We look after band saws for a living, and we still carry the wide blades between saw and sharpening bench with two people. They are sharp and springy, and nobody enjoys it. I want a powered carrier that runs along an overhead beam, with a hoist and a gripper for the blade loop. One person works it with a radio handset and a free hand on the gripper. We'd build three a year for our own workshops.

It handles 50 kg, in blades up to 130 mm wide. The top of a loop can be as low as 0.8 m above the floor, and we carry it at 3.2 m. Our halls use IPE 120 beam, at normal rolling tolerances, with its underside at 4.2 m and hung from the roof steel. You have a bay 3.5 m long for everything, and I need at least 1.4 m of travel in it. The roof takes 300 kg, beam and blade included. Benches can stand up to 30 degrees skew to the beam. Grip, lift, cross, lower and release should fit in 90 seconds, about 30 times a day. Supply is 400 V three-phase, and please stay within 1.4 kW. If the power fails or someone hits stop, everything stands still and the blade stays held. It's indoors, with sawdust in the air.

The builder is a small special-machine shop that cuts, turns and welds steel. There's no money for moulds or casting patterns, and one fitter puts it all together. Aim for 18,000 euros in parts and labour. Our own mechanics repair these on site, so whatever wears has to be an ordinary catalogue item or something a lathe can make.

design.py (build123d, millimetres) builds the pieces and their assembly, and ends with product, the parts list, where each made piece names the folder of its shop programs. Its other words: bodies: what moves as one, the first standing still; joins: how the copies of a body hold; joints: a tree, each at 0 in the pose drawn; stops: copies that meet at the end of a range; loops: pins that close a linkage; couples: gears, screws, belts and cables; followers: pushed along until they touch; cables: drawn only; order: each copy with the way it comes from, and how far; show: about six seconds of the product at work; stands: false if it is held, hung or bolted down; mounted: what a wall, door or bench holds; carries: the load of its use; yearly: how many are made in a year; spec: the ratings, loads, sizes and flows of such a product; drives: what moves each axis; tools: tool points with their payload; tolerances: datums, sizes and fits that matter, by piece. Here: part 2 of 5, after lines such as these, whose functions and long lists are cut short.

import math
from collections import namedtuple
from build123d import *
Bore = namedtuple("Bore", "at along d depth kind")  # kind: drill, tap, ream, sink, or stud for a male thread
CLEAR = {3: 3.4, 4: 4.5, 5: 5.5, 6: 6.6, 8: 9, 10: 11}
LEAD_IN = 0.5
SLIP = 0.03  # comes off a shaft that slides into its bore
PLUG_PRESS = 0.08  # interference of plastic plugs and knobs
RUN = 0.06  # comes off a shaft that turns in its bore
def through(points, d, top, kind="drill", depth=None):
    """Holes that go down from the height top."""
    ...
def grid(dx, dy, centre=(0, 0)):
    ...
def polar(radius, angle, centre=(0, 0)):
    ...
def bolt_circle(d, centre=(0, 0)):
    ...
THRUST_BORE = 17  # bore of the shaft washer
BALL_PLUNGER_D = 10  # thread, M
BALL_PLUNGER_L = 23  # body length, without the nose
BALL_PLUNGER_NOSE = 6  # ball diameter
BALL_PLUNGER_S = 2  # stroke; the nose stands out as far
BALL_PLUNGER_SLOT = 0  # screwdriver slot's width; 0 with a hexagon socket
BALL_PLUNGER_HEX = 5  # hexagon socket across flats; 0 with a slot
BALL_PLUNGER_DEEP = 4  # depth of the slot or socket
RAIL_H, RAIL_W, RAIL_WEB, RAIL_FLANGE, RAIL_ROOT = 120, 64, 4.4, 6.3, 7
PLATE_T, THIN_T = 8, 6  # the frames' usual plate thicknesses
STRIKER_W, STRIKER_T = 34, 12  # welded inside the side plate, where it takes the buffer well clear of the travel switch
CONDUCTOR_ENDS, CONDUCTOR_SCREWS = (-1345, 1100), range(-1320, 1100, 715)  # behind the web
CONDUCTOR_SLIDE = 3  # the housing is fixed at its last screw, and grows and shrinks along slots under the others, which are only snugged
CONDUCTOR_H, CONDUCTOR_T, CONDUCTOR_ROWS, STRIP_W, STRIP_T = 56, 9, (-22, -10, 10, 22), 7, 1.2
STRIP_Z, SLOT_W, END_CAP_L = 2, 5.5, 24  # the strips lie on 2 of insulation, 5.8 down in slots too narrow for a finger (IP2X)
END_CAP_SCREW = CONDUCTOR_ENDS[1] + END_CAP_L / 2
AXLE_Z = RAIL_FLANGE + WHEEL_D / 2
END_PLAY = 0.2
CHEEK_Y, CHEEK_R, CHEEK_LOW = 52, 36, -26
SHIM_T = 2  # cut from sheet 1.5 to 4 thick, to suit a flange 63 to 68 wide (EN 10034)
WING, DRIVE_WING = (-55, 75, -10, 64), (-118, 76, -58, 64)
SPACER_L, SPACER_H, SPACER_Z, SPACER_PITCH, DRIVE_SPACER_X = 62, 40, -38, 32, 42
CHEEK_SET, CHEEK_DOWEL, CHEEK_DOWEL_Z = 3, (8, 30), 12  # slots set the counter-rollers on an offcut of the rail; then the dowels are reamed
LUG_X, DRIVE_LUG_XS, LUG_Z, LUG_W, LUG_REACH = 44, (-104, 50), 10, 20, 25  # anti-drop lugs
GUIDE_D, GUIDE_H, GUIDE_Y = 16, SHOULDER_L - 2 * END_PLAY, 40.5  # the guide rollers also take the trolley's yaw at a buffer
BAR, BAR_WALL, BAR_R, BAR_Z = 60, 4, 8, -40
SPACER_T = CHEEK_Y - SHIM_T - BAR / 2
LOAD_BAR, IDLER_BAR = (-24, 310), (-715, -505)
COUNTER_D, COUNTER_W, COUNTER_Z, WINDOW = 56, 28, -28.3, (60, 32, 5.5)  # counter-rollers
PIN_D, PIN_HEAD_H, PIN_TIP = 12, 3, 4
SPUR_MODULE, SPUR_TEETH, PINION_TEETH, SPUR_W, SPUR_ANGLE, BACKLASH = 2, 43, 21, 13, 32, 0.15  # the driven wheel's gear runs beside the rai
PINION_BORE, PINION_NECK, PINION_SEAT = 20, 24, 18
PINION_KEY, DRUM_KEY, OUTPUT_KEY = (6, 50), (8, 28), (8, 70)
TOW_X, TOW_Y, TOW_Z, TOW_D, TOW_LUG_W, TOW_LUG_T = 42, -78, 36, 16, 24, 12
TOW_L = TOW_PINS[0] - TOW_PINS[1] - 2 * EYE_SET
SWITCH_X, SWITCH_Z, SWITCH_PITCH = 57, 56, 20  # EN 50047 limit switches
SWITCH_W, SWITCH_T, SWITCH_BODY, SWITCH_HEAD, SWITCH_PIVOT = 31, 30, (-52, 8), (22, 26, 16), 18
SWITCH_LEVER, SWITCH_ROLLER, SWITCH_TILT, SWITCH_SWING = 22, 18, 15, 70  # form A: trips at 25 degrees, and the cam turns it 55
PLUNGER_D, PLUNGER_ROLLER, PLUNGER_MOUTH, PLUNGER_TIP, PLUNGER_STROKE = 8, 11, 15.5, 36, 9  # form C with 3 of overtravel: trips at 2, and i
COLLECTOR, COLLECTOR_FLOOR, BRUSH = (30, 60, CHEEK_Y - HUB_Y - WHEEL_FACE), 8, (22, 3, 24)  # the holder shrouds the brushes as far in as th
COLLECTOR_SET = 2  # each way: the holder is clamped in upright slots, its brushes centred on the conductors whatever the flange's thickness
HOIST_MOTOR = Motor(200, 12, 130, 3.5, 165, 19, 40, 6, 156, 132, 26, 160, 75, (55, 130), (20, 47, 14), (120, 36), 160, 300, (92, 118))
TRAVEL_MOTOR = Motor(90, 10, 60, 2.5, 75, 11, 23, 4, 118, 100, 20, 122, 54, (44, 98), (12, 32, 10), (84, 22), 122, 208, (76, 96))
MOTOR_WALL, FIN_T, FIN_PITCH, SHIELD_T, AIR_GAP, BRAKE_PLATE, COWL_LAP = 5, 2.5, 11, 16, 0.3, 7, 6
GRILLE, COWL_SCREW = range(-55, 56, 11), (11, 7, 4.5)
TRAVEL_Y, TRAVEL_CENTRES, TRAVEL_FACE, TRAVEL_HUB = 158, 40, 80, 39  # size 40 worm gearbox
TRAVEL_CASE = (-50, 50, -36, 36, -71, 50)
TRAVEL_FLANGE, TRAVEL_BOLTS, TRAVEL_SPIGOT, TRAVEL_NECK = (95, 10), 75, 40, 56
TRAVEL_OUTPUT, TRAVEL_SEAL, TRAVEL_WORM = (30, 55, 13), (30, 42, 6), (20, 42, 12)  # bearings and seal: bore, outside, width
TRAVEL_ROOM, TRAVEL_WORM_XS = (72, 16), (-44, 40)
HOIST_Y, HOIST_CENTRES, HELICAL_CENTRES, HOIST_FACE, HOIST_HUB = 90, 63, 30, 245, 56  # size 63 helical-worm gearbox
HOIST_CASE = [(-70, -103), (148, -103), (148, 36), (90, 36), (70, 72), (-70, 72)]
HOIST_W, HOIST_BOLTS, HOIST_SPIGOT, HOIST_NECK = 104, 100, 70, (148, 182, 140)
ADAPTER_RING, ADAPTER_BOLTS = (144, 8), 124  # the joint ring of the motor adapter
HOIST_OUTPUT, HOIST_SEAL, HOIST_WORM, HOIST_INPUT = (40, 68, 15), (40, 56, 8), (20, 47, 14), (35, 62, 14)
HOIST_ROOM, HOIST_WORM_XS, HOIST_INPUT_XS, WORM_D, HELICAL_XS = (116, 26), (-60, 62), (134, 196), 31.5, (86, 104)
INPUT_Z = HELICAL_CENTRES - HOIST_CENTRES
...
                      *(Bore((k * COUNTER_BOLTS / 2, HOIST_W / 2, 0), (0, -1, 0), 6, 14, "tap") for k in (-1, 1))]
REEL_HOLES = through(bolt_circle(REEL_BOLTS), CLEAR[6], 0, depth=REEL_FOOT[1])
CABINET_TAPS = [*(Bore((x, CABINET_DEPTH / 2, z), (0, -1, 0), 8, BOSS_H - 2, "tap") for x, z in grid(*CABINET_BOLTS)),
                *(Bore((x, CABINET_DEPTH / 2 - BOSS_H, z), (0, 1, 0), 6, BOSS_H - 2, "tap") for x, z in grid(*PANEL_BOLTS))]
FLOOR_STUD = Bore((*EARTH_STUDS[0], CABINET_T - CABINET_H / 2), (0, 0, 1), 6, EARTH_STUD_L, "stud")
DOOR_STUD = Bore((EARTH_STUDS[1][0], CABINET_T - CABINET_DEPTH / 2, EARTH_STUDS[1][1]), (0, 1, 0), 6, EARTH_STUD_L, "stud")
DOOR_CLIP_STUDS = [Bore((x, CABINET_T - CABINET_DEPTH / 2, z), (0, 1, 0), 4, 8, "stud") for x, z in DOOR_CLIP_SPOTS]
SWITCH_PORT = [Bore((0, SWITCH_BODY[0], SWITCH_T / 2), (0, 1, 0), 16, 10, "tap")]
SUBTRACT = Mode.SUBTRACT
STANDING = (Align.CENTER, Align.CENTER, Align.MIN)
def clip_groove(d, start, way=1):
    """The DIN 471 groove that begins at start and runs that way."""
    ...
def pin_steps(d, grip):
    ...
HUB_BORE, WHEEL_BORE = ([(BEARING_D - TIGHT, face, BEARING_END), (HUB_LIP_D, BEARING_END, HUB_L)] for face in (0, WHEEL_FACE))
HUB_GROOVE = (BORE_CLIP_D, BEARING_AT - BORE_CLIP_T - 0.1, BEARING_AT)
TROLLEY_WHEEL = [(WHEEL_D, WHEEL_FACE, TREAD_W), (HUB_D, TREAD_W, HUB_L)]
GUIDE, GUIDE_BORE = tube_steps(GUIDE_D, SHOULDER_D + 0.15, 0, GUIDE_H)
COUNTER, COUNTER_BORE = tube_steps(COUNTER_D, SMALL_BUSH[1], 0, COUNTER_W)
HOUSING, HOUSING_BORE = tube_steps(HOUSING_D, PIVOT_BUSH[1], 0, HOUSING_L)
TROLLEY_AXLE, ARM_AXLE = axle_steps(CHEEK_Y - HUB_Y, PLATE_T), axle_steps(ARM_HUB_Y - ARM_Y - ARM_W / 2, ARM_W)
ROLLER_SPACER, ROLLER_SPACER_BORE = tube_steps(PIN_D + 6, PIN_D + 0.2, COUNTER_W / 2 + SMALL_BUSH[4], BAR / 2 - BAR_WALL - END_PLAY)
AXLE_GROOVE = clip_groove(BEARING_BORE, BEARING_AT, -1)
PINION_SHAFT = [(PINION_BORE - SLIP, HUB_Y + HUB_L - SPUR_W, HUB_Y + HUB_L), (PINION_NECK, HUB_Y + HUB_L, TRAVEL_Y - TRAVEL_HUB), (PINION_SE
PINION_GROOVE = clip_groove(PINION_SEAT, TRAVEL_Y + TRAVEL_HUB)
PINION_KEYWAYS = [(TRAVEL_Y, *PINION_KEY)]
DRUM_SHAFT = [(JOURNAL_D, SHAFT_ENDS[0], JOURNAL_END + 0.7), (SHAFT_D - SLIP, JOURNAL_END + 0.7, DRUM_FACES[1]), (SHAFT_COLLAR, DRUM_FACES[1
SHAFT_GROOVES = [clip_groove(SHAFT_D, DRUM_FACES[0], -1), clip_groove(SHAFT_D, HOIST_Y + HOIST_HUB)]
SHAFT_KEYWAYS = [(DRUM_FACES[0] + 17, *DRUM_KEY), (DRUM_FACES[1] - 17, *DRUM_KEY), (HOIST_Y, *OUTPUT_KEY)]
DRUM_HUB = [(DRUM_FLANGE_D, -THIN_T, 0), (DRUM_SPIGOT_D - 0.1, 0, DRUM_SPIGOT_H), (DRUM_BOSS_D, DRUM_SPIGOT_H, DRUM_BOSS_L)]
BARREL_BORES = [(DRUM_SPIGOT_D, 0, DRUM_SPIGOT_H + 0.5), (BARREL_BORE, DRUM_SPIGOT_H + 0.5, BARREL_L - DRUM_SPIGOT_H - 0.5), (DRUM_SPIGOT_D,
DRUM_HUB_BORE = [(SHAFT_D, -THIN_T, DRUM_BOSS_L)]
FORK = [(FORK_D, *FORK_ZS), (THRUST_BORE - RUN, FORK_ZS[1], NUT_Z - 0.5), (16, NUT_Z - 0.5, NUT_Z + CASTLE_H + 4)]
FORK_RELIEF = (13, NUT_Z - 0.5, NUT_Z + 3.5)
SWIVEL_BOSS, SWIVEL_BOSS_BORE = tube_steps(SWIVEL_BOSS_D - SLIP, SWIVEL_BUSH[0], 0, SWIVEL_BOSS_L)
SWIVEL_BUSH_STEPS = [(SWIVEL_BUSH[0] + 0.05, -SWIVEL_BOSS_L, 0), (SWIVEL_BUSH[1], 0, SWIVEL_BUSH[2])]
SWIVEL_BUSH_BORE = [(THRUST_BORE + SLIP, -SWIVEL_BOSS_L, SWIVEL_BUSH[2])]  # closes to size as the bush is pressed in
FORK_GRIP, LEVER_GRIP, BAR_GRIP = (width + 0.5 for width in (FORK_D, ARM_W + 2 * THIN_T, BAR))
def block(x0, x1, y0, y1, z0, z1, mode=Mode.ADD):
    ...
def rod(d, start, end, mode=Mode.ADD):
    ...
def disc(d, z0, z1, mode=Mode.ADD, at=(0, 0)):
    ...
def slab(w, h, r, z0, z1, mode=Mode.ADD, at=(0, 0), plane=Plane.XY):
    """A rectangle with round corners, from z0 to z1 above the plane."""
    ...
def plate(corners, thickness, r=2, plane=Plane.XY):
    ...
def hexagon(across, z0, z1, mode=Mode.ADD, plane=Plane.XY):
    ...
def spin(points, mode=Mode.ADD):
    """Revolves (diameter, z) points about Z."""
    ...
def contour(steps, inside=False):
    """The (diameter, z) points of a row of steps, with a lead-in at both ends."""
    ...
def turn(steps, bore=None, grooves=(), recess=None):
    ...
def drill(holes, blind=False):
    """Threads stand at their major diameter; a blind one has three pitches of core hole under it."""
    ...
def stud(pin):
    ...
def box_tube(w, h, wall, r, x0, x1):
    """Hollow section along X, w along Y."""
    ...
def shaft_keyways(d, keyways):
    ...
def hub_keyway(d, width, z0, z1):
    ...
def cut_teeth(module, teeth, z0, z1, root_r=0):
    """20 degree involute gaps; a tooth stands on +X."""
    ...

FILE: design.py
def make_conductor_end_cap():
    with BuildPart() as cap:
        block(CONDUCTOR_ENDS[1], CONDUCTOR_ENDS[1] + END_CAP_L, -CONDUCTOR_H / 2, CONDUCTOR_H / 2, 0, CONDUCTOR_T)
        fillet(cap.edges().filter_by(Axis.Z).group_by(Axis.X)[-1], 4)
        drill(through([(END_CAP_SCREW, 0)], CLEAR[4], CONDUCTOR_T, "sink"))
    return cap.part


def make_conductor():
    with BuildPart() as strip:
        block(CONDUCTOR_ENDS[0], CONDUCTOR_ENDS[1] - CONDUCTOR_SLIDE, -STRIP_W / 2, STRIP_W / 2, STRIP_Z, STRIP_Z + STRIP_T)
    return strip.part


def make_collector():
    length, thickness, seat = BRUSH
    screws = [(k * SWITCH_PITCH / 2, 0) for k in (-1, 1)]
    with BuildPart() as holder:
        slab(*COLLECTOR[:2], 3, 0, COLLECTOR[2])
        for y in CONDUCTOR_ROWS:
            block(-length / 2, length / 2, y - thickness / 2, y + thickness / 2, seat, COLLECTOR[2], SUBTRACT)
        for width, floor in ((CLEAR[4], 0), (7.5, COLLECTOR_FLOOR)):  # slots for the screws and their heads
            with BuildSketch(Plane.XY.offset(floor)):
                with Locations(*screws):
                    SlotCenterToCenter(2 * COLLECTOR_SET, width, rotation=90)
            extrude(amount=COLLECTOR[2] - floor, mode=SUBTRACT)
    return holder.part


def make_collector_brush():
    length, thickness, seat = BRUSH
    with BuildPart() as brush:
        block(-length / 2, length / 2, -thickness / 2, thickness / 2, seat, CHEEK_Y - RAIL_WEB / 2 - STRIP_Z - STRIP_T)
        chamfer(brush.edges().filter_by(Axis.Y).group_by(Axis.Z)[-1], 2)
    return brush.part


# ---- Trolleys


def cheek(wing, spacer_x):
    """The tongue that carries the wheel, and the wings for guide rollers and switch."""
    x0, x1, z0, z1 = wing
    with BuildSketch() as outline:
        with Locations((0, (AXLE_Z + CHEEK_LOW) / 2)):
            SlotCenterToCenter(AXLE_Z - CHEEK_LOW, 2 * CHEEK_R, rotation=90)
        with Locations(((x0 + x1) / 2, (z0 + z1) / 2)):
            RectangleRounded(x1 - x0, z1 - z0, 5)
        with Locations(*((spacer_x + k * SPACER_PITCH / 2, SPACER_Z) for k in (-1, 1))):
            SlotCenterToCenter(CHEEK_SET, CLEAR[10], rotation=90, mode=SUBTRACT)
    extrude(outline.sketch, amount=PLATE_T)


def make_side_plate():
    with BuildPart() as side:
        cheek(WING, 0)
        drill(SIDE_PLATE_HOLES + SIDE_DOWELS)
    return side.part


def make_drive_plate():
    with BuildPart() as side:
        cheek(DRIVE_WING, DRIVE_SPACER_X)
        drill(DRIVE_PLATE_BORES + DRIVE_PLATE_HOLES + DRIVE_DOWELS)
    return side.part


def make_trolley_axle():
    with BuildPart() as axle:
        turn(TROLLEY_AXLE, grooves=[AXLE_GROOVE])
    return axle.part


def make_trolley_wheel():
    with BuildPart() as wheel:
        turn(TROLLEY_WHEEL, WHEEL_BORE, recess=HUB_GROOVE)
    return wheel.part


def stock_gear(teeth, bore):
    """A catalogue gear, bored and faced on the lathe."""
    with BuildPart() as gear:
        turn([(SPUR_MODULE * (teeth + 2), 0, SPUR_W)], [(bore, 0, SPUR_W)])
        cut_teeth(SPUR_MODULE, teeth, 0, SPUR_W)
    return gear.part


def make_striker():
    with BuildPart() as striker:
        slab(STRIKER_W, STRIKER_W, 2, 0, STRIKER_T)
    return striker.part


def make_pinion_shaft():
    with BuildPart() as pinion:
        turn(PINION_SHAFT, grooves=[PINION_GROOVE])
        shaft_keyways(PINION_SEAT, PINION_KEYWAYS)
    return pinion.part


def make_drop_lug():
    """Reaches over the flange, and carries a guide roller beneath."""
    with BuildPart() as lug:
        block(-LUG_W / 2, LUG_W / 2, -LUG_REACH, CHEEK_Y - GUIDE_Y, 0, PLATE_T)
        fillet(lug.edges().filter_by(Axis.Z).group_by(Axis.Y)[0], 4)
        drill(LUG_HOLES)
    return lug.part


def make_guide_roller():
    with BuildPart() as roller:
        turn(GUIDE, GUIDE_BORE)
    return roller.part


def make_tow_lug():
    with BuildPart() as lug:
        block(-TOW_LUG_W / 2, TOW_LUG_W / 2, 0, -TOW_Y - CHEEK_Y - PLATE_T, 0, TOW_LUG_T)
        disc(TOW_LUG_W, 0, TOW_LUG_T)
        drill(TOW_LUG_HOLES)
    return lug.part


def make_cheek_spacer():
    with BuildPart() as spacer:
        Box(SPACER_L, SPACER_H, SPACER_T, align=STANDING)
        drill(SPACER_HOLES + SPACER_DOWELS)
    return spacer.part


def make_cheek_shim():
    with BuildPart() as shim:
        slab(SPACER_L, SPACER_H, 2, 0, SHIM_T)
        drill(through([hole.at[:2] for hole in SPACER_HOLES], CLEAR[10], SHIM_T) + through([hole.at[:2] for hole in SPACER_DOWELS], CLEAR[8], SHIM_T))
    return shim.part


def roller_bar(ends, holes):
    box_tube(BAR, BAR, BAR_WALL, BAR_R, *ends)
    for hole in holes:
        slab(*WINDOW, BAR / 2 - BAR_WALL, BAR / 2, SUBTRACT, (hole.at[0], 0))
    drill(holes)


def make_load_bar():
    with BuildPart() as bar:
        roller_bar(LOAD_BAR, LOAD_BAR_HOLES)
    return bar.part


def make_idler_bar():
    with BuildPart() as bar:
        roller_bar(IDLER_BAR, IDLER_BAR_HOLES)
    return bar.part


def make_counter_roller():
    with BuildPart() as roller:
        turn(COUNTER, COUNTER_BORE)
    return roller.part


def make_roller_spacer():
    with BuildPart() as spacer:
        turn(ROLLER_SPACER, ROLLER_SPACER_BORE)
    return spacer.part


def headed_pin(d, grip):
    with BuildPart() as pin:
        turn(pin_steps(d, grip), grooves=[clip_groove(d, grip)])
    return pin.part


def make_roller_pin():
    return headed_pin(PIN_D, BAR_GRIP)


def make_tow_bar():
    with BuildPart() as bar:
        disc(TOW_D, 0, TOW_L)
        drill(TOW_BAR_HOLES, blind=True)
    return bar.part


def switch_body():
    """Lies on z = 0 with its two screw holes on X and its head toward +Y."""
    middle, length = sum(SWITCH_BODY) / 2, SWITCH_BODY[1] - SWITCH_BODY[0]
    slab(SWITCH_W, length, 3, 0, SWITCH_T, at=(0, middle))
    slab(SWITCH_W - 4, length - 18, 2, SWITCH_T, SWITCH_T + 1.5, at=(0, middle - 7))  # terminal cover
    drill(SWITCH_PORT + through([(k * SWITCH_PITCH / 2, 0) for k in (-1, 1)], CLEAR[4], SWITCH_T))


def make_limit_switch():
    with BuildPart() as switch:
        switch_body()
        block(-SWITCH_HEAD[0] / 2, SWITCH_HEAD[0] / 2, SWITCH_BODY[1], SWITCH_HEAD[1], 1, SWITCH_HEAD[2])
        disc(6, SWITCH_HEAD[2], SWITCH_HEAD[2] + 8, at=(0, SWITCH_PIVOT))
    return switch.part


def make_plunger_switch():
    with BuildPart() as switch:
        switch_body()
        block(-SWITCH_HEAD[0] / 2, SWITCH_HEAD[0] / 2, SWITCH_BODY[1], PLUNGER_MOUTH, 4, SWITCH_T - 4)
        rod(PLUNGER_D + RUN, (0, -5, SWITCH_T / 2), (0, PLUNGER_MOUTH, SWITCH_T / 2), SUBTRACT)
    return switch.part


def make_switch_plunger():
    """Its roller's tip is z = 0."""
    with BuildPart() as plunger:
        disc(PLUNGER_D, 3, PLUNGER_TIP - 5)
        rod(PLUNGER_ROLLER, (0, -2, PLUNGER_ROLLER / 2), (0, 2, PLUNGER_ROLLER / 2))
    return plunger.part


def make_switch_lever():
    with BuildPart() as lever:
        disc(13, 0.1, 8)
        slab(8, SWITCH_LEVER + 4, 2, 1, 4, at=(0, SWITCH_LEVER / 2 + 2))
        disc(SWITCH_ROLLER, 4, 11, at=(0, SWITCH_LEVER))
        disc(7, 11, 12, at=(0, SWITCH_LEVER))
        disc(6.06, 0, 8, SUBTRACT)
    return lever.part


# ---- Brake motors: the flange's face is z = 0, the shaft points to -Z, the terminal box to +Y


def motor_flange(m, holes):
    with BuildPart() as flange:
        neck = min(m.flange, m.core)
        spin([(0, -m.spigot_h), (m.spigot, -m.spigot_h), (m.spigot, 0), (m.flange, 0), (m.flange, m.flange_t - 1), (m.flange - 2, m.flange_t),
              (neck - 8, m.flange_t), (neck - 8, m.fin_from - 6), (m.core, m.fin_from - 3), (m.core, m.fin_from), (0, m.fin_from)])
        disc(m.bearing[0] + 1, -m.spigot_h, m.fin_from, SUBTRACT)
        disc(m.bearing[1], m.fin_from - m.bearing[2], m.fin_from, SUBTRACT)
        drill(holes)
    return flange.part


def terminal_port(m):
    """Where the gland screws into the terminal box."""
    return 0, m.box[1] - 22, m.fin_from + 4 + m.box[0]


def motor_housing(m):
    with BuildPart() as housing:
        with BuildSketch(Plane.XY.offset(m.fin_from)):
            count = 2 * int(0.3 * m.core / FIN_PITCH) + 1
            with GridLocations(FIN_PITCH, 0, count, 1):
                Rectangle(FIN_T, m.fins)
            with GridLocations(0, FIN_PITCH, 1, count):
                Rectangle(m.fins, FIN_T)
            Circle(m.fins / 2 - 0.1, mode=Mode.INTERSECT)
            Circle(m.core / 2)
        extrude(amount=m.body - m.fin_from)
        for spot in bolt_circle(m.core + 6):  # lugs of the rear shield's screws
            disc(14, m.body - 30, m.body, at=spot)
        side, high = m.box
        x, y, z = terminal_port(m)
        slab(side, side, 8, -high, -m.core / 3, at=(0, z - side / 2), plane=Plane.XZ)
        slab(side + 3, side + 3, 9, -high - 5, -high, at=(0, z - side / 2), plane=Plane.XZ)
        disc(20, z - 12, z, SUBTRACT, (x, y))
        disc(m.core - 2 * MOTOR_WALL, 0, m.body, SUBTRACT)
    return housing.part


def motor_stator(m):
    with BuildPart() as stator:
        outside = m.core - 2 * MOTOR_WALL
        disc(outside - 10, m.stack[0] - 18, m.stack[1] + 18)  # winding heads
        fillet(stator.edges().filter_by(GeomType.CIRCLE), 6)
        disc(outside, *m.stack)
        disc(m.bore, 0, m.body, SUBTRACT)
    return stator.part


def motor_rotor(m):
    with BuildPart() as rotor:
        journal = m.bearing[0]
        turn([(m.shaft, -m.shaft_l, 0), (journal, 0, m.fin_from), (journal + 5, m.fin_from, m.stack[0]), (m.bore - 2 * AIR_GAP, *m.stack),
              (journal + 5, m.stack[1], m.body), (journal, m.body, m.length - 12)])
        block(0, m.shaft / 2 + 0.4 * m.key, -m.key / 2, m.key / 2, 3 - m.shaft_l, -6)
    return rotor.part


def motor_shield(m):
    with BuildPart() as shield:
        disc(m.core, m.body, m.body + SHIELD_T)
        with Locations((0, 0, m.body + SHIELD_T / 2)):
            with PolarLocations(m.cowl / 4, 4, 45):  # feet for the cowl
                Box(m.cowl / 2, 12, SHIELD_T - 4)
        disc(m.cowl - 2, m.body, m.length, Mode.INTERSECT)
        disc(m.bearing[1], m.body, m.body + m.bearing[2], SUBTRACT)
        disc(m.bearing[0] + 1, m.body, m.length, SUBTRACT)
    return shield.part


def brake_disc(m):
    with BuildPart() as lining:
        start = m.body + SHIELD_T + 0.05
        disc(m.brake[0] - 24, start, start + BRAKE_PLATE - 0.1)
        disc(m.bearing[0] + 12, start, start + 2 * BRAKE_PLATE)  # splined hub
        disc(m.bearing[0], m.body, m.length, SUBTRACT)
    return lining.part


def brake_armature(m):
    with BuildPart() as armature:
        start = m.body + SHIELD_T + BRAKE_PLATE
        disc(m.brake[0], start, start + BRAKE_PLATE)
        disc(m.bearing[0] + 16, start, m.length, SUBTRACT)
        for spot in bolt_circle(m.brake[0] - 12):
            disc(8.2, start, m.length, SUBTRACT, spot)
    return armature.part


def brake_springs(m):
    return [Pos(*polar(m.brake[0] / 2 - 7, angle), m.body + SHIELD_T + 2 * BRAKE_PLATE) for angle in (0, 90, 180, 270)]


def brake_magnet(m):
    with BuildPart() as magnet:
        start = m.body + SHIELD_T + 2 * BRAKE_PLATE
        disc(m.brake[0], start + AIR_GAP, start + m.brake[1])
        disc(m.bearing[0] + 16, start, m.length, SUBTRACT)
        inner, outer = m.bearing[0] + 26, m.brake[0] - 28
        spin([(inner, start), (outer, start), (outer, start + 2), (inner, start + 2)], SUBTRACT)  # the potted coil lies deep
        for spot in bolt_circle(m.brake[0] - 12):
            disc(8, m.body + SHIELD_T, start + 1, at=spot)
        with Locations(*brake_springs(m)):
            Cylinder(4.2, 16, align=STANDING, mode=SUBTRACT)
    return magnet.part


def motor_fan(m):
    with BuildPart() as fan:
        start, end = m.length - 14 - m.cowl / 8, m.length - 14
        disc(m.cowl - 40, start, start + 2)
        disc(m.bearing[0] + 12, start, end)
        with Locations((0, 0, start)):
            with PolarLocations(m.cowl / 4 - 4, 9):
                Box(m.cowl / 2 - 16, 2, end - start, align=STANDING)
        disc(m.bearing[0], start, end, SUBTRACT)
    return fan.part


def motor_cowl(m):
    with BuildPart() as cowl:
        disc(m.cowl, m.body - COWL_LAP, m.length)
        fillet(cowl.edges().sort_by(Axis.Z)[-1], m.cowl / 9)
        offset(amount=-1, openings=cowl.faces().sort_by(Axis.Z)[0])
        with BuildSketch(Plane.XY.offset(m.length)):
            with Locations(*((x, y) for x in GRILLE for y in GRILLE if math.hypot(x, y) < 0.39 * m.cowl - 7)):
                Rectangle(8, 8)
        extrude(amount=-2, mode=SUBTRACT)
        for x, y in bolt_circle(m.cowl - 1):  # heads of the screws into the rear shield's feet
            seat = Plane(origin=(x, y, m.body + SHIELD_T / 2), z_dir=(x, y, 0))
            rod(COWL_SCREW[0], seat.origin, seat.offset(1.5).origin)
            hexagon(COWL_SCREW[1], 0, COWL_SCREW[2], plane=seat)
    return cowl.part


def ring(bore, outside, width):
    """A bearing or spring inside a bought unit."""
    with BuildPart() as part:
        disc(outside, 0, width)
        disc(bore + RUN, 0, width, SUBTRACT)
    return part.part


def shaft_seal(shaft, seat, width):
    """Its open side, at z = 0, faces the oil."""
    with BuildPart() as seal:
        spin([(seat + SEAL_PRESS, 0), (seat + SEAL_PRESS, width), (shaft + 1, width), (shaft + 1, 4), (shaft - SEAL_LIP, 2.5), (shaft - SEAL_LIP, 1.5),
              (shaft + 1, 0.5), (shaft + 4, 0.5), (shaft + 4, width - 2), (seat - 4, width - 2), (seat - 4, 0)])
    return seal.part


# ---- Gearboxes: the output axis is Y, the motor lies toward +X


def wheel_room(room, bearing, seal, reach):
    d, half = room
    rod(d, (0, -half, 0), (0, half, 0), SUBTRACT)
    rod(bearing[1], (0, -half - bearing[2], 0), (0, half + bearing[2], 0), SUBTRACT)
    rod(seal[1], (0, -reach, 0), (0, reach, 0), SUBTRACT)


def motor_seat(m, face, z, thickness, hole):
    rod(m.flange, (face - thickness, 0, z), (face, 0, z))
    rod(m.spigot + SLIP, (face - m.spigot_h - 0.5, 0, z), (face, 0, z), SUBTRACT)
    drill([Bore((face, y, up), (-1, 0, 0), hole, thickness, "drill") for y, up in bolt_circle(m.bolts, (0, z))])


def motor_socket(m, face):
    """The keyed bore for a motor's shaft, along Z."""
    disc(m.shaft + SLIP, face - m.shaft_l - 1, face, SUBTRACT)
    block(0, m.shaft / 2 + 0.45 * m.key, -m.key / 2, m.key / 2, face - m.shaft_l, face, SUBTRACT)


def worm_wheel(d, room, bearing, half, bore, key):
    with BuildPart() as wheel:
        rim = room[1] * 0.6
        turn([(bearing[0], -half, -room[1]), (bearing[0] + 8, -room[1], -rim), (d - MESH_GAP, -rim, rim), (bearing[0] + 8, rim, room[1]), (bearing[0], room[1], half)], [(bore, -half, half)])
        hub_keyway(bore, key, -half, half)
    return wheel.part


def make_travel_gearbox():
    with BuildPart() as case:
        block(*TRAVEL_CASE)
        fillet(case.edges().filter_by(Axis.Y), 10)
        face = CHEEK_Y + PLATE_T - TRAVEL_Y
        rod(TRAVEL_NECK, (0, face, 0), (0, 0, 0))
        rod(TRAVEL_FLANGE[0], (0, face, 0), (0, face + TRAVEL_FLANGE[1], 0))
        rod(TRAVEL_SPIGOT - SLIP, (0, face - 4, 0), (0, face, 0))
        rod(TRAVEL_NECK, (0, 0, -TRAVEL_CENTRES), (TRAVEL_FACE - 4, 0, -TRAVEL_CENTRES))
        motor_seat(TRAVEL_MOTOR, TRAVEL_FACE, -TRAVEL_CENTRES, PLATE_T, CLEAR[5])
        for y in range(-24, 25, 12):  # cooling ribs
            block(-38, 38, y - 4, y + 4, TRAVEL_CASE[5] - 6, TRAVEL_CASE[5], SUBTRACT)
        wheel_room(TRAVEL_ROOM, TRAVEL_OUTPUT, TRAVEL_SEAL, 2 * TRAVEL_HUB)
        rod(PINION_NECK + 4, (0, face - 4, 0), (0, 0, 0), SUBTRACT)
        rod(TRAVEL_WORM[1], (TRAVEL_WORM_XS[0], 0, -TRAVEL_CENTRES), (TRAVEL_FACE, 0, -TRAVEL_CENTRES), SUBTRACT)
        drill(TRAVEL_GEARBOX_HOLES)
    return case.part


def make_travel_worm():
    with BuildPart() as worm:
        first, second = TRAVEL_WORM_XS[0] + TRAVEL_WORM[2], TRAVEL_WORM_XS[1]
        d = TRAVEL_WORM[0]
        turn([(d, TRAVEL_WORM_XS[0] + 1, first), (d + 5, first, first + 4), (d, first + 4, second - 4), (d + 5, second - 4, second), (d, second, TRAVEL_FACE - 4)])
        motor_socket(TRAVEL_MOTOR, TRAVEL_FACE)
    return worm.part


def make_hoist_gearbox():
    with BuildPart() as case:
        plate(HOIST_CASE, HOIST_W, 10, Plane.XZ.offset(-HOIST_W / 2))
        start, end, d = HOIST_NECK
        rod(d - 44, (start - 12, 0, INPUT_Z), (end, 0, INPUT_Z))
        with Locations(Plane.YZ.offset(start - 6).location * Pos(0, INPUT_Z)):
            with PolarLocations(0, 4, 0, 180):  # ribs of the motor adapter
                Box(d - 8, 7, end - start + 7, align=STANDING)
        with Locations(Plane.YZ.offset(end).location * Pos(0, INPUT_Z)):
            Cone(d / 2, d / 2 + 1, HOIST_FACE - end - 6, align=STANDING)
        rod(ADAPTER_RING[0], (end, 0, INPUT_Z), (end + ADAPTER_RING[1], 0, INPUT_Z))
        for y, z in (polar(ADAPTER_BOLTS / 2, angle, (0, INPUT_Z)) for angle in range(15, 360, 60)):  # heads of the adapter's bolts
            hexagon(HEXAGONS[8][0], -HEXAGONS[8][1], 1, plane=Plane(origin=(end, y, z), z_dir=(1, 0, 0)))
        motor_seat(HOIST_MOTOR, HOIST_FACE, INPUT_Z, HOIST_MOTOR.flange_t, CLEAR[10])
        rod(HOIST_SPIGOT, (0, -HOIST_W / 2 - 3.5, 0), (0, 0, 0))
        for side in (-1, 1):  # cast pockets
            slab(52, 110, 8, side * HOIST_W / 2 - 3, side * HOIST_W / 2 + 3, SUBTRACT, (112, -36), Plane.XZ)
        wheel_room(HOIST_ROOM, HOIST_OUTPUT, HOIST_SEAL, HOIST_W)
        rod(HOIST_WORM[1], (HOIST_WORM_XS[0], 0, -HOIST_CENTRES), (HELICAL_XS[0], 0, -HOIST_CENTRES), SUBTRACT)
        slab(84, 116, 12, HELICAL_XS[0] - 6, HOIST_INPUT_XS[0] - 4, SUBTRACT, (0, -36), Plane.YZ)
        rod(HOIST_INPUT[1], (HELICAL_XS[1], 0, INPUT_Z), (HOIST_FACE, 0, INPUT_Z), SUBTRACT)
        drill(HOIST_GEARBOX_TAPS)
    return case.part


def make_hoist_worm():
    with BuildPart() as worm:
        first, second = HOIST_WORM_XS[0] + HOIST_WORM[2], HOIST_WORM_XS[1]
        turn([(HOIST_WORM[0], HOIST_WORM_XS[0] + 1, first), (WORM_D, first, second), (HOIST_WORM[0], second, HELICAL_XS[0]), (HELICAL_CENTRES * 4 / 3 - MESH_GAP, *HELICAL_XS)])
    return worm.part


def make_input_pinion():
    with BuildPart() as pinion:
        first, second = HOIST_INPUT_XS[0] + HOIST_INPUT[2], HOIST_INPUT_XS[1]
        turn([(HELICAL_CENTRES * 2 / 3 - MESH_GAP, HELICAL_XS[0], HELICAL_XS[1] + 8), (HOIST_INPUT[0], HELICAL_XS[1] + 8, first), (HOIST_INPUT[0] + 6, first, second), (HOIST_INPUT[0], second, HOIST_FACE - 5)])
        motor_socket(HOIST_MOTOR, HOIST_FACE)
    return pinion.part


def make_geared_switch():
    with BuildPart() as case:
        side, length = COUNTER_BOX
        slab(COUNTER_BOLTS + 18, 64, 12, 0, THIN_T)
        disc(60, 0, 22)
        slab(side, side, 8, 22, length)
        disc(48, 0, 18, SUBTRACT)
        disc(12 + RUN, 0, 45, SUBTRACT)
        rod(16, (side / 2 - 10, 0, length - 20), (side / 2, 0, length - 20), SUBTRACT)
        drill(through([(k * COUNTER_BOLTS / 2, 0) for k in (-1, 1)], CLEAR[6], THIN_T))
    return case.part


def make_geared_switch_spindle():
    with BuildPart() as spindle:
        turn([(SHAFT_D, 0, 4), (18, 4, 8 - END_PLAY), (12, 8 - END_PLAY, 34)])
        disc(DRIVER_D - RUN, -DRIVER_L, 0, at=(-DRIVER_R, 0))
        chamfer(spindle.edges().sort_by(Axis.Z)[0], LEAD_IN)
    return spindle.part


# ---- Hoist frame, drum and limit bail


def make_hoist_plate():
    with BuildPart() as front:
        plate(HOIST_PLATE, THIN_T, 3)
        drill(HOIST_PLATE_HOLES)
    return front.part

def make_bearing_pad():
    with BuildPart() as pad:
        slab(PAD_L, PAD_H, 3, 0, PAD_T)
        disc(JOURNAL_D + 20, 0, PAD_T, SUBTRACT)
        drill(PAD_HOLES)
        drill(PAD_EDGE_HOLES, blind=True)
    return pad.part


def make_gearbox_plate():
    with BuildPart() as back:
        slab(FRAME_INSIDE[1] - FRAME_INSIDE[0], GEARBOX_PLATE_ZS[1] - GEARBOX_PLATE_ZS[0], 3, 0, PLATE_T, at=(DRUM_X, sum(GEARBOX_PLATE_ZS) / 2))
        block(DRUM_X, POST_X + THIN_T, GEARBOX_PLATE_ZS[0], FRAME_TOP, 0, PLATE_T)  # land for the rib
        disc(HOIST_SPIGOT + 0.3, 0, PLATE_T, SUBTRACT, (DRUM_X, DRUM_Z))
        drill(GEARBOX_PLATE_HOLES)
    return back.part


def make_end_plate():
    with BuildPart() as end:
        plate(END_PLATE, THIN_T)
        drill(END_PLATE_HOLES + PAD_SCREW_HOLES)
    return end.part


def make_rib():
    with BuildPart() as rib:
        plate(RIB, THIN_T)
        disc(RIB_WINDOW, 0, THIN_T, SUBTRACT, (REEL_Y, REEL_Z + 8))  # for inspecting the ropes
        drill(RIB_HOLES + PAD_SCREW_HOLES)
    return rib.part


def on_groove(turns):
    """A place on the barrel's axis whose X points at the groove, so many turns along it."""
    return Location((0, 0, turns * GROOVE_PITCH), (0, 0, -360 * turns))


def make_drum_barrel():
    seat = (DRUM_PITCH_D - ROPE_D) / 2 + GROOVE_R
    with BuildPart() as groove:
        with BuildLine():
            Helix(GROOVE_PITCH, GROOVE_PITCH, seat, lefthand=True)
        with BuildSketch(Plane.XZ):
            with Locations((seat, 0)):
                Circle(GROOVE_R)
        sweep(is_frenet=True)
    with BuildPart() as keyhole:
        floor = BARREL_BORE / 2 - 6
        rod(KEYHOLE_D, (floor, KEYHOLE_L, 0), (seat, KEYHOLE_L, 0))
        with BuildSketch(Plane.YZ.offset(floor)):
            SlotCenterPoint((KEYHOLE_L / 2, 0), (0, 0), KEYHOLE_W)
        extrude(amount=seat - floor)
        with BuildSketch(Plane.YZ.offset(KEYHOLE_RAMP)):  # the rope climbs this ramp into its groove
            SlotCenterPoint((KEYHOLE_L / 2, 0), (0, 0), KEYHOLE_W)
        extrude(amount=KEYHOLE_L, dir=(1, -1, 0))
    with BuildPart() as barrel:
        Cylinder(BARREL_D / 2, BARREL_L, rotation=(0, 0, 90), align=STANDING)
        spin([(0, 0), *contour(BARREL_BORES, True), (0, BARREL_L)], SUBTRACT)
        for first in (-1, 0):
            with Locations(*((0, 0, k * GROOVE_PITCH) for k in range(first, 2 * ROPE_SECTION + 2, 2))):
                add(groove.part, clean=False, mode=SUBTRACT)
        with Locations(*map(on_groove, KEYHOLE_TURNS)):
            add(keyhole.part, clean=False, mode=SUBTRACT)
    return barrel.part


def make_drum_hub():
    with BuildPart() as hub:
        turn(DRUM_HUB, DRUM_HUB_BORE)
        hub_keyway(SHAFT_D, DRUM_KEY[0], -THIN_T, DRUM_BOSS_L)
    return hub.part


def make_drum_shaft():
    with BuildPart() as shaft:
        turn(DRUM_SHAFT, grooves=SHAFT_GROOVES)
        shaft_keyways(SHAFT_D, SHAFT_KEYWAYS)
        drill(SHAFT_HOLES)
    return shaft.part


def make_wound_rope():
    r = DRUM_PITCH_D / 2 + 0.03
    with BuildPart() as rope:
        with BuildLine():
            turns = Helix(GROOVE_PITCH, (ROPE_TURNS - ROPE_LEAN / 360) * GROOVE_PITCH, r, lefthand=True)
        start = Plane(origin=turns @ 0, z_dir=turns % 0)
        with BuildSketch(start):
            Circle(ROPE_D / 2 - 0.03)
        sweep(is_frenet=True)
        with BuildLine():  # the end dives through the keyhole
            knee = (*polar((r - ROPE_BEND) * math.cos(math.radians(ROPE_LEAN)), ROPE_LEAN), -GROOVE_PITCH * ROPE_LEAN / 360)
            bend = TangentArc(turns @ 0, knee, tangent=-(turns % 0))
            Line(knee, bend @ 1 + (bend % 1) * (FERRULE[1] + 1))
        with BuildSketch(start):
            Circle(ROPE_D / 2 - 0.03)
        sweep()
    return rope.part


def make_rope_keeper():
    with BuildPart() as keeper:
        slab(KEEPER_L, KEEPER_H, 3, 0, KEEPER_T)
        with GridLocations(REEL_BOLTS / math.sqrt(2), 0, 2, 1):  # room for the tips of the reel's screws
            Cylinder(KEEPER_RELIEF / 2, KEEPER_T, align=STANDING, mode=SUBTRACT)
        drill(KEEPER_HOLES)
    return keeper.part


def make_rope_guide():
    width, y0, y1 = FAIRLEAD
    with BuildPart() as guide:
        with BuildSketch():
            with Locations((width / 2, (y0 + y1) / 2)):
                RectangleRounded(width, y1 - y0, 2)
            with Locations(*((ROPE_X - FRAME_INSIDE[0], y - ROPE_WALK / 2) for y in ROPE_YS)):
                SlotCenterToCenter(ROPE_WALK, ROPE_D + 2.5, rotation=90, mode=SUBTRACT)
        extrude(amount=FAIRLEAD_T)
        drill(FAIRLEAD_HOLES, blind=True)
    return guide.part


def make_limit_post():
    with BuildPart() as post:
        block(POST_X - BAIL_X, POST_X - BAIL_X + POST_W, POST_ZS[0] - BAIL_Z, POST_ZS[1] - BAIL_Z, 0, POST_T)
        drill(POST_HOLES)
    return post.part


def make_limit_bail():
    with BuildPart() as bail:
        with BuildLine():
            FilletPolyline(*BAIL_PATH, radius=BAIL_R)
        with BuildSketch(Plane.XZ.offset(-BAIL_PATH[0][1])):
            Circle(BAIL_D / 2)
        sweep()
        drill(BAIL_HOLES)
    return bail.part


def make_limit_paddle():
    """Two flags, bent up, carry the screws that press the switches."""
    (x0, x1), (y0, y1), t = PADDLE, PADDLE_YS, PADDLE_T
    with BuildPart() as paddle:
        with BuildSketch(Plane.XZ.offset(-y1)) as section:
            Polygon((x1, 0), (x1, t), (x0, t), (x0, FLAG_H), (x0 - t, FLAG_H), (x0 - t, 0), align=None)
            fillet(section.vertices().sort_by_distance((x0 - t, 0))[0], 2 * t)
            fillet(section.vertices().sort_by_distance((x0, t))[0], t)
        extrude(amount=y1 - y0)
        paddle_cuts()
        drill([Bore((x0, y, FLAG_Z), (-1, 0, 0), CLEAR[6], t, "drill") for y in FLAG_YS])
    return paddle.part


def paddle_cuts():
    slab(100, PADDLE_YS[1] - PADDLE_YS[0] - 2 * FLAG_W, 6, 0, FLAG_H, SUBTRACT, (PADDLE_WEB - 50, sum(PADDLE_YS) / 2))
    drill(through([(0, y) for y in PADDLE_SCREWS], CLEAR[4], PADDLE_T))


# ---- Cable reel: its foot is z = 0, the spool lies toward -Z


def make_reel_spindle():
    with BuildPart() as spindle:
        turn([(REEL_BEARING[0], SLIP_END + 12, REEL_FLANGES[0] - 7), (REEL_BEARING[0] + 7, REEL_FLANGES[0] - 7, REEL_FLANGES[0] + 6),
              (REEL_NECK, REEL_FLANGES[0] + 6, -REEL_FOOT[1]), (REEL_FOOT[0], -REEL_FOOT[1], 0)])
        disc(14, SLIP_END, -20, SUBTRACT)
        rod(12, (0, 0, -30), (-REEL_NECK, 0, -30), SUBTRACT)  # the feed cable's way in
        drill(REEL_HOLES)
    return spindle.part


def make_reel_spool():
    with BuildPart() as spool:
        disc(REEL_CORE, *REEL_FLANGES)
        for z in REEL_FLANGES:
            disc(REEL_D - 6, z - 1, z + 1)
            with Locations((0, 0, z)):
                Torus(REEL_D / 2 - 3, 3)  # rolled rim
        disc(REEL_CORE + 4, REEL_FLANGES[0], REEL_FLANGES[0] + 3)
        disc(REEL_CORE - 4, REEL_FLANGES[1] + 12, 0, SUBTRACT)
        disc(REEL_BEARING[1], SLIP_END, 0, SUBTRACT)
    return spool.part


def make_reel_spring_case():
    with BuildPart() as case:
        disc(REEL_CORE - 4, SPRING_ZS[0] - 2, REEL_FLANGES[0] - 5)
        disc(REEL_CORE - 10, SPRING_ZS[0] - 2, SPRING_ZS[1] + 2, SUBTRACT)
        disc(REEL_BEARING[1], SPRING_ZS[0], 0, SUBTRACT)
        for angle in range(0, 360, 60):  # rivet heads
            disc(8, REEL_FLANGES[0] - 5, REEL_FLANGES[0] - 3, at=polar(REEL_CORE / 2 - 16, angle))
    return case.part


def make_reel_spring():
    first, last, halves = REEL_BEARING[0] / 2 + 0.2, REEL_CORE / 2 - 5 - SPRING_T, 12
    with BuildPart() as spring:
        with BuildSketch(Plane.XY.offset(SPRING_ZS[0])):
            with BuildLine():
                for thick in (0, SPRING_T):
                    ends = [((-1) ** k * (first + thick + (last - first) * k / halves), 0) for k in range(halves + 1)]
                    for a, b in zip(ends, ends[1:]):
                        ThreePointArc(a, ((a[0] + b[0]) / 2, (a[0] - b[0]) / 2), b)
                for r in (first, last):
                    Line((r, 0), (r + SPRING_T, 0))
            make_face()
        extrude(amount=SPRING_ZS[1] - SPRING_ZS[0], dir=(0, 0, 1))
    return spring.part


def make_reel_cable():
    with BuildPart() as pack:
        count = int((REEL_FLANGES[0] - REEL_FLANGES[1] - 2) / LEAD_D)
        middle = sum(REEL_FLANGES) / 2
        with BuildSketch(Plane.XZ):
            with Locations(((REEL_CORE + REEL_PACK) / 4, middle)):
                Rectangle((REEL_PACK - REEL_CORE) / 2, count * LEAD_D)
            with Locations((REEL_PACK / 2, middle)):
                with GridLocations(0, LEAD_D, 1, count):
                    Circle(LEAD_D / 2 - 0.1)
        revolve(axis=Axis.Z)
    return pack.part


def make_slip_ring_cover():
    with BuildPart() as cover:
        disc(SLIP_D, SLIP_END, REEL_FLANGES[1] - 1)
        fillet(cover.edges().sort_by(Axis.Z)[0], 8)
        offset(amount=-3, openings=cover.faces().sort_by(Axis.Z)[-1])
    return cover.part


def make_slip_rings():
    with BuildPart() as rings:
        disc(40, SLIP_FIRST - SLIP_WAYS * SLIP_PITCH + 4, SLIP_FIRST + 6)
        for k in range(SLIP_WAYS):
            disc(50, SLIP_FIRST - k * SLIP_PITCH - 3, SLIP_FIRST - k * SLIP_PITCH + 3)
        disc(REEL_BEARING[0], SLIP_END, 0, SUBTRACT)
    return rings.part


def make_slip_ring_brushes():
    with BuildPart() as holder:
        disc(12, SLIP_FIRST - SLIP_WAYS * SLIP_PITCH, REEL_FLANGES[1] - 1, at=(36, 27))
        for k in range(SLIP_WAYS):
            block(-6, 36, 25.05, 27, SLIP_FIRST - k * SLIP_PITCH - 2, SLIP_FIRST - k * SLIP_PITCH + 2)
    return holder.part


# ---- Cabinet

CABINET_FRONT = DOOR_DEPTH + GASKET_T - CABINET_DEPTH / 2
CARRIER_TOP = FRAME_TOP - CABINET_AT[2]


def make_cabinet_hanger():
    """A frame behind the cabinet, folded forward under the idler bar."""
    back, outside = CABINET_DEPTH / 2, CARRIER_R + CARRIER_T
    with BuildPart() as hanger:
        with BuildSketch(Plane.YZ) as section:
            Polygon((back, -CABINET_H / 2), (back + CARRIER_T, -CABINET_H / 2), (back + CARRIER_T, CARRIER_TOP), (back - CARRIER_LIP, CARRIER_TOP),
                    (back - CARRIER_LIP, CARRIER_TOP - CARRIER_T), (back, CARRIER_TOP - CARRIER_T), align=None)
            fillet(section.vertices().sort_by_distance((back + CARRIER_T, CARRIER_TOP))[0], outside)
            fillet(section.vertices().sort_by_distance((back, CARRIER_TOP - CARRIER_T))[0], CARRIER_R)
        extrude(amount=CARRIER_W / 2, both=True)
        with BuildSketch(Plane.XY.offset(CARRIER_TOP - CARRIER_T)):
            x0, x1, y = CARRIER_NOSE
            Polygon((x0, y), (x1, y), (CARRIER_W / 2, back - CARRIER_LIP), (-CARRIER_W / 2, back - CARRIER_LIP), align=None)
        extrude(amount=CARRIER_T)
        slab(*CARRIER_WINDOW, -back - CARRIER_T, -back, SUBTRACT, plane=Plane.XZ)
        drill([Bore((x, back, z), (0, 1, 0), CLEAR[8], CARRIER_T, "drill") for x, z in grid(*CABINET_BOLTS)] + RESISTOR_TAPS)
    return hanger.part


def make_cabinet():
    w, h, back, t = CABINET_W, CABINET_H, CABINET_DEPTH / 2, CABINET_T
    with BuildPart() as shell:
        slab(w, h, 3, -back, -CABINET_FRONT, plane=Plane.XZ)
        slab(w - 2 * t, h - 2 * t, t, t - back, -CABINET_FRONT - t, SUBTRACT, plane=Plane.XZ)
        slab(w - 2 * RIM_W, h - 2 * RIM_W, 4, 0, back, SUBTRACT, plane=Plane.XZ)
        for x, z in grid(*CABINET_BOLTS) + grid(*PANEL_BOLTS):
            rod(16, (x, back - BOSS_H, z), (x, back, z))
        x, y = HINGE_AT
        for z in HINGE_ZS:  # hinge leaves, whose nibs stop the door square to the front
            block(w / 2, x + 7, y + 14, y + 24, z - 18, z + 18)
            block(x + 4.5, x + 7, y - 9, y + 14, z - 18, z + 18)
            block(x + 3, x + 7, y - 9, y - 5, z - 18, z + 18)
            for k in (-1, 1):
                block(x - 1, x + 5, y - 2.5, y + 2.5, z + k * 8.2, z + k * 18)
                disc(5.8, z + k * 8.2, z + k * 18, at=HINGE_AT)
            disc(HINGE_PIN, z - 18, z + 18, SUBTRACT, HINGE_AT)
        drill(CABINET_TAPS + [Bore((w / 2, y, z), (-1, 0, 0), 20.5, t, "drill") for z in GLAND_ZS for y in GLAND_YS])
        drill([Bore((-w / 2, *RESISTOR_GLAND), (1, 0, 0), 20.5, t, "drill")])
        disc(PANEL_HOLE, -h / 2, t - h / 2, SUBTRACT, ISOLATOR_AT)
        for z in LOUVRE_ZS:
            slab(LOUVRE_HOLE, LOUVRE_HOLE, 2, -w / 2, t - w / 2, SUBTRACT, (LOUVRE_Y, z), Plane.YZ)
        stud(FLOOR_STUD)
    return shell.part


def filter_vent(fan=False):
    """Its grille lies on the wall at z = 0, and two catches spring out behind the sheet; without its filter mat"""
    side = LOUVRE_HOLE - 0.2
    with BuildPart() as vent:
        slab(LOUVRE, LOUVRE, 4, 0, LOUVRE_T)
        chamfer(vent.edges().group_by(Axis.Z)[-1], 2)
        slab(side, side, 2, -LOUVRE_DEPTH, 0)
        with BuildSketch(Plane.XZ):
            Polygon((-side / 2, -6), (side / 2, -6), (side / 2 + 0.7, -CABINET_T), (-side / 2 - 0.7, -CABINET_T), align=None)
        extrude(amount=15, both=True)
        slab(side - 3, side - 3, 1, -LOUVRE_DEPTH, 0, SUBTRACT)
        with GridLocations(10, 0, 8, 1):
            Box(8, side - 6, LOUVRE_T, align=STANDING, mode=SUBTRACT)
        if fan:
            back = -LOUVRE_DEPTH - FAN_T
            slab(side, side, 2, back, -LOUVRE_DEPTH)
            disc(FAN_D, back, -LOUVRE_DEPTH, SUBTRACT)
            with Locations((0, 0, back)):
                with PolarLocations(0, 2, 0, 180):
                    Box(FAN_D + 2, 4, 2, align=STANDING)
            disc(FAN_MOTOR, back, back + 18)
    return vent.part


def make_fan_impeller():
    start = 4 - LOUVRE_DEPTH - FAN_T
    with BuildPart() as impeller:
        disc(FAN_MOTOR + 6, start, start + 18)
        with Locations((0, 0, start + 9)):
            with PolarLocations((FAN_D + FAN_MOTOR) / 4 - 1, 7):
                Box((FAN_D - FAN_MOTOR) / 2 - 2, 16, 1.2, rotation=(40, 0, 0))
        disc(FAN_MOTOR + RUN, start, start + 14, SUBTRACT)
    return impeller.part


def make_earth_lug():
    with BuildPart() as lug:
        disc(11, 0, 1)
        block(0, 10, -2, 2, 0, 1)
        rod(4.8, (8, 0, 2.5), (EARTH_LUG_L, 0, 2.5))
        disc(6.4, 0, 1, SUBTRACT)
    return lug.part


def make_door():
    w, h, front, t = CABINET_W, CABINET_H, CABINET_DEPTH / 2, CABINET_T
    with BuildPart() as door:
        slab(w, h, 3, front - DOOR_DEPTH, front, plane=Plane.XZ)
        fillet(door.edges().group_by(Axis.Y)[0], 2)
        slab(w - 2 * t, h - 2 * t, t, front - DOOR_DEPTH + t, front - t, SUBTRACT, plane=Plane.XZ)
        slab(w - 2 * DOOR_RETURN, h - 2 * DOOR_RETURN, 4, 0, front - 2 * t, SUBTRACT, plane=Plane.XZ)
        for z in HINGE_ZS:
            block(w / 2 - 1, HINGE_AT[0], HINGE_AT[1] - 1, HINGE_AT[1] + 3, z - 8, z + 8)
            disc(5.8, z - 8, z + 8, at=HINGE_AT)
            disc(HINGE_PIN + 0.1, z - 8, z + 8, SUBTRACT, HINGE_AT)
        drill([Bore((x, -front, z), (0, 1, 0), PANEL_HOLE, t, "drill") for x, z in ((LOCK_X, 0), LAMP_AT)])
        for pin in (DOOR_STUD, *DOOR_CLIP_STUDS):
            stud(pin)
    return door.part


def make_door_gasket():
    with BuildPart() as gasket:
        seat = CABINET_DEPTH / 2 - DOOR_DEPTH
        for inset, mode in ((10, Mode.ADD), (24, SUBTRACT)):
            slab(CABINET_W - inset, CABINET_H - inset, 5, seat - GASKET_FREE, seat, mode, plane=Plane.XZ)
    return gasket.part


def make_lock_housing():
    with BuildPart() as lock:
        spin([(0, -16), (22, -16), (22, 0), (28, 0), (26, 4), (0, 4)])
        disc(14, -16, 4, SUBTRACT)
    return lock.part


def make_lock_cam():
    with BuildPart() as cam:
        behind = DOOR_DEPTH + GASKET_T + CABINET_T
        with BuildSketch(Plane.YZ.offset(-28)):  # the tongue's ramps draw the door onto its gasket
            Polygon((-10, -behind - 3), (10, -behind - 3), (10, -behind - 2), (4, -behind), (-4, -behind), (-10, -behind - 2), align=None)
        extrude(amount=38)
        disc(14 - RUN, -behind - 3, 1)
        block(-1.5, 1.5, -6, 6, 1, 6)  # double bit
    return cam.part


def make_lamp():
    with BuildPart() as lamp:
        disc(29, 0, 12)
        fillet(lamp.edges().sort_by(Axis.Z)[-1], 5)
        disc(22, -16, 0)
        disc(19, -36, -16)
    return lamp.part


def make_isolator():
    """Its bush passes the wall at z = 0 from the inside."""
    with BuildPart() as isolator:
        slab(48, 48, 4, -CABINET_T - 44, -CABINET_T)
        disc(22, -CABINET_T, 7)
        block(-3, 3, -3, 3, 7, 18)
    return isolator.part


def make_isolator_knob():
    with BuildPart() as knob:
        spin([(0, 8), (36, 8), (36, 1), (48, 1), (46, 20), (0, 20)])
        slab(44, 12, 5, 20, 30)
        half = 3 - PLUG_PRESS / 2
        block(-half, half, -half, half, 7, 18, SUBTRACT)
    return knob.part


def make_mounting_plate():
    with BuildPart() as panel:
        slab(*PANEL, 5, 0, PANEL_T)
        drill(through(grid(*PANEL_BOLTS), CLEAR[6], PANEL_T) + PANEL_HOLES)
    return panel.part


def make_din_rail():
    with BuildPart() as rail:
        block(-DIN_L / 2, DIN_L / 2, -13.5, 13.5, 0, DIN_H)
        block(-DIN_L / 2, DIN_L / 2, -DIN_W / 2, DIN_W / 2, DIN_H - 1, DIN_H)
        block(-DIN_L / 2, DIN_L / 2, -12.5, 12.5, 1, DIN_H, SUBTRACT)
        drill(through([(k * DIN_SCREWS / 2, 0) for k in (-1, 1)], CLEAR[4], 1))
    return rail.part


def din_device(name):
    """Stands on the rail's lips at z = 0, with a terminal step above and below its face."""
    w, h, depth = DEVICES[name][:3]
    with BuildPart() as device:
        block(-w / 2, w / 2, -h / 2, h / 2, 0, depth - 12)
        block(-w / 2, w / 2, 14 - h / 2, h / 2 - 14, 0, depth)
        block(4 - w / 2, w / 2 - 4, 0, h / 2 - 18, depth - 1, depth, SUBTRACT)
        with Locations((0, 0, depth - 12)):
            with GridLocations(8, h - 8, int(w / 8) - 1, 2):
                Cylinder(2, 6, mode=SUBTRACT)
        for k in (-1, 1):  # catches
            block(-w / 2, w / 2, k * (DIN_W / 2 + 0.05), k * (DIN_W / 2 + 2), -3, 0)
            block(-w / 2, w / 2, k * (DIN_W / 2 - 0.6), k * (DIN_W / 2 + 2), -3, -1.05)
    return device.part


def make_braking_resistor():
    w, length, h = RESISTOR
    with BuildPart() as resistor:
        slab(w, RESISTOR_SCREWS + 14, 3, 0, RESISTOR_FOOT)
        block(-w / 2, w / 2, -length / 2, length / 2, 0, h)
        with Locations((0, 0, h)):
            with GridLocations(6, 0, 6, 1):  # cooling ribs
                Box(3, length, 4, mode=SUBTRACT)
        drill(through([(0, k * RESISTOR_SCREWS / 2) for k in (-1, 1)], CLEAR[4], RESISTOR_FOOT))
    return resistor.part


# ---- Rope block and head


def make_rope_block():
    with BuildPart() as tube:
        slab(BLOCK_W, BLOCK_H, BLOCK_R, -BLOCK_L / 2, BLOCK_L / 2, plane=Plane.XZ)
        slab(BLOCK_W - 2 * BLOCK_WALL, BLOCK_H - 2 * BLOCK_WALL, BLOCK_R - BLOCK_WALL, -BLOCK_L / 2, BLOCK_L / 2, SUBTRACT, plane=Plane.XZ)
        drill(BLOCK_HOLES)
    return tube.part


def make_swivel_boss():
    with BuildPart() as boss:
        turn(SWIVEL_BOSS, SWIVEL_BOSS_BORE)
    return boss.part


def make_swivel_bush():
    with BuildPart() as bush:
        turn(SWIVEL_BUSH_STEPS, SWIVEL_BUSH_BORE)
    return bush.part


def make_swivel_fork():
    with BuildPart() as fork:
        turn(FORK, grooves=[FORK_RELIEF])
        block(-FORK_D, FORK_D, -FORK_SLOT / 2, FORK_SLOT / 2, FORK_ZS[0], FORK_FLOOR, SUBTRACT)
        drill(FORK_HOLES + FORK_PIN_HOLES)
    return fork.part


def make_castle_nut():
    with BuildPart() as castle:
        hexagon(24, 0, 13)
        disc(22, 13, CASTLE_H)
        with Locations((0, 0, 13)):
            with PolarLocations(0, 3, 90, 180):
                Box(30, CROSS_PIN[0] + 0.5, CASTLE_H, align=STANDING, mode=SUBTRACT)
        disc(16, 0, CASTLE_H, SUBTRACT)
    return castle.part


def make_index_plate():
    with BuildPart() as index:
        with BuildSketch():
            Circle(INDEX_D / 2)
            SlotOverall(*INDEX_EARS)
            Circle(THRUST_BORE / 2 + 0.5, mode=SUBTRACT)
        extrude(amount=PLATE_T)
        drill(INDEX_HOLES)
    return index.part


def make_ball_plunger_body():
    r = BALL_PLUNGER_NOSE / 2
    lip = 0.12 * r
    mouth = math.sqrt(r * r - max(0, r - BALL_PLUNGER_S - lip) ** 2) + 0.02
    with BuildPart() as body:
        with Locations((0, 0, -BALL_PLUNGER_L / 2)):
            Cylinder(BALL_PLUNGER_D / 2, BALL_PLUNGER_L)
        chamfer(body.edges().filter_by(GeomType.CIRCLE), 0.08 * BALL_PLUNGER_D)
        with Locations((0, 0, -lip / 2)):
            Cylinder(mouth, lip, mode=Mode.SUBTRACT)  # rolled in, keeps the ball
        with Locations((0, 0, -lip - 0.3 * BALL_PLUNGER_L)):
            Cylinder(r + 0.05, 0.6 * BALL_PLUNGER_L, mode=Mode.SUBTRACT)  # room for the spring
        if BALL_PLUNGER_SLOT:
            with Locations((0, 0, BALL_PLUNGER_DEEP / 2 - BALL_PLUNGER_L)):
                Box(2 * BALL_PLUNGER_D, BALL_PLUNGER_SLOT, BALL_PLUNGER_DEEP, mode=Mode.SUBTRACT)
        else:
            with BuildSketch(Plane.XY.offset(-BALL_PLUNGER_L)):
                RegularPolygon(BALL_PLUNGER_HEX / 2, 6, major_radius=False)
            extrude(amount=BALL_PLUNGER_DEEP, mode=Mode.SUBTRACT)
    return body.part


def make_ball_plunger_ball():
    with BuildPart() as ball:
        with Locations((0, 0, BALL_PLUNGER_S - BALL_PLUNGER_NOSE / 2)):
            Sphere(BALL_PLUNGER_NOSE / 2)
    return ball.part


def make_load_pin():
    with BuildPart() as pin:
        turn([(LOAD_PIN_HEAD[0], -LOAD_PIN_HEAD[1], 0), (HANG_PIN_D - RUN, 0, FORK_GRIP + PIN_TIP)], grooves=[clip_groove(HANG_PIN_D, FORK_GRIP)])
        flat = FORK_D / 2 - SET_SCREW_Y
        block(-HANG_PIN_D, HANG_PIN_D, -HANG_PIN_D, -LOAD_PIN_FLAT, flat - 3, flat + 3, SUBTRACT)
    return pin.part


def make_head_hanger():
    with BuildPart() as hanger:
        slab(HANGER_W, HANGER_ZS[1] - HANGER_ZS[0], 2, 0, HANGER_T, at=(0, sum(HANGER_ZS) / 2))
        drill(HANGER_HOLES)
    return hanger.part


def make_crossbar():
    with BuildPart() as bar:
        box_tube(TUBE, TUBE, TUBE_WALL, TUBE_R, -CROSSBAR_L / 2 - TUBE, CROSSBAR_L / 2 + TUBE)
        for side in (-1, 1):
            split(bisect_by=Plane(origin=(side * CROSSBAR_L / 2, 0, 0), z_dir=(-side, math.tan(math.radians(PRONG_SPLAY)), 0)))
        drill(CROSSBAR_HOLES)
    return bar.part


def frame_tube(length):
    with BuildPart() as tube:
        box_tube(TUBE, TUBE, TUBE_WALL, TUBE_R, 0, length)
    return tube.part


def make_prong():
    return frame_tube(PRONG_L)


def make_bridge():
    return frame_tube(BRIDGE_L)


def make_bridge_cap():
    with BuildPart() as cap:
        slab(TUBE + 6, TUBE + 6, TUBE_R, 0, PLATE_T)
        drill(BRIDGE_CAP_HOLES)
    return cap.part


def make_anvil():
    return frame_tube(ANVIL_L)


def make_anvil_pad():
    with BuildPart() as pad:
        slab(ANVIL_PAD[0], LANE[1] - LANE[0], 3, 0, ANVIL_PAD[1])
    return pad.part


def make_back_plate():
    with BuildPart() as back:
        plate([*BACK_PLATE, *((-x, z) for x, z in BACK_PLATE[::-1])], PLATE_T, 4)
        drill(through([(k * PIVOT_X, PIVOT_Z) for k in (-1, 1)], HOUSING_D + 0.2, PLATE_T) + BACK_PLATE_HOLES)
        drill(through([spot for k in (-1, 1) for spot in grid(BRIDGE_SCREWS, BRIDGE_SCREWS, (k * BRIDGE_X, CROSSBAR_Z - TUBE))], CLEAR[8], PLATE_T))
    return back.part


def make_pivot_housing():
    with BuildPart() as housing:
        turn(HOUSING, HOUSING_BORE)
    return housing.part


def make_sensor_tab():
    with BuildPart() as tab:
        block(-SENSOR_TAB[0] / 2, SENSOR_TAB[0] / 2, 0, SENSOR_TAB[1], 0, THIN_T)
        fillet(tab.edges().filter_by(Axis.Z).group_by(Axis.Y)[-1], 8)
        drill(SENSOR_TAB_HOLES)
    return tab.part

def make_box_post():
    with BuildPart() as post:
        slab(BOX_POST_W, BOX_POST_ZS[1] - BOX_POST_ZS[0], 3, 0, THIN_T, at=(0, sum(BOX_POST_ZS) / 2))
        drill(BOX_POST_HOLES)
    return post.part


def make_arm():
    with BuildPart() as arm:
        box_tube(ARM_W, ARM_H, ARM_WALL, ARM_R, *ARM_ENDS)
        drill(ARM_HOLES + ARM_RUN_OUTS)
    return arm.part


def lever_plate(holes):
    root, tip = ([polar(r, k * LEVER_FLANK, (x, 0)) for k in (-1, 1)] for r, x in ((LEVER_ROOT, 0), (LEVER_TIP, LEVER_L)))
    with BuildPart() as lever:
        with BuildSketch():
            with BuildLine():
                Line(root[0], tip[0])
                ThreePointArc(tip[0], (LEVER_L + LEVER_TIP, 0), tip[1])
                Line(tip[1], root[1])
                ThreePointArc(root[1], (-LEVER_ROOT, 0), root[0])
            make_face()
        extrude(amount=THIN_T)
        drill(holes)
    return lever.part


def make_front_lever():
    return lever_plate(LEVER_HOLES)


def make_rear_lever():
    return lever_plate(LEVER_HOLES + LEVER_DOWEL_HOLES)
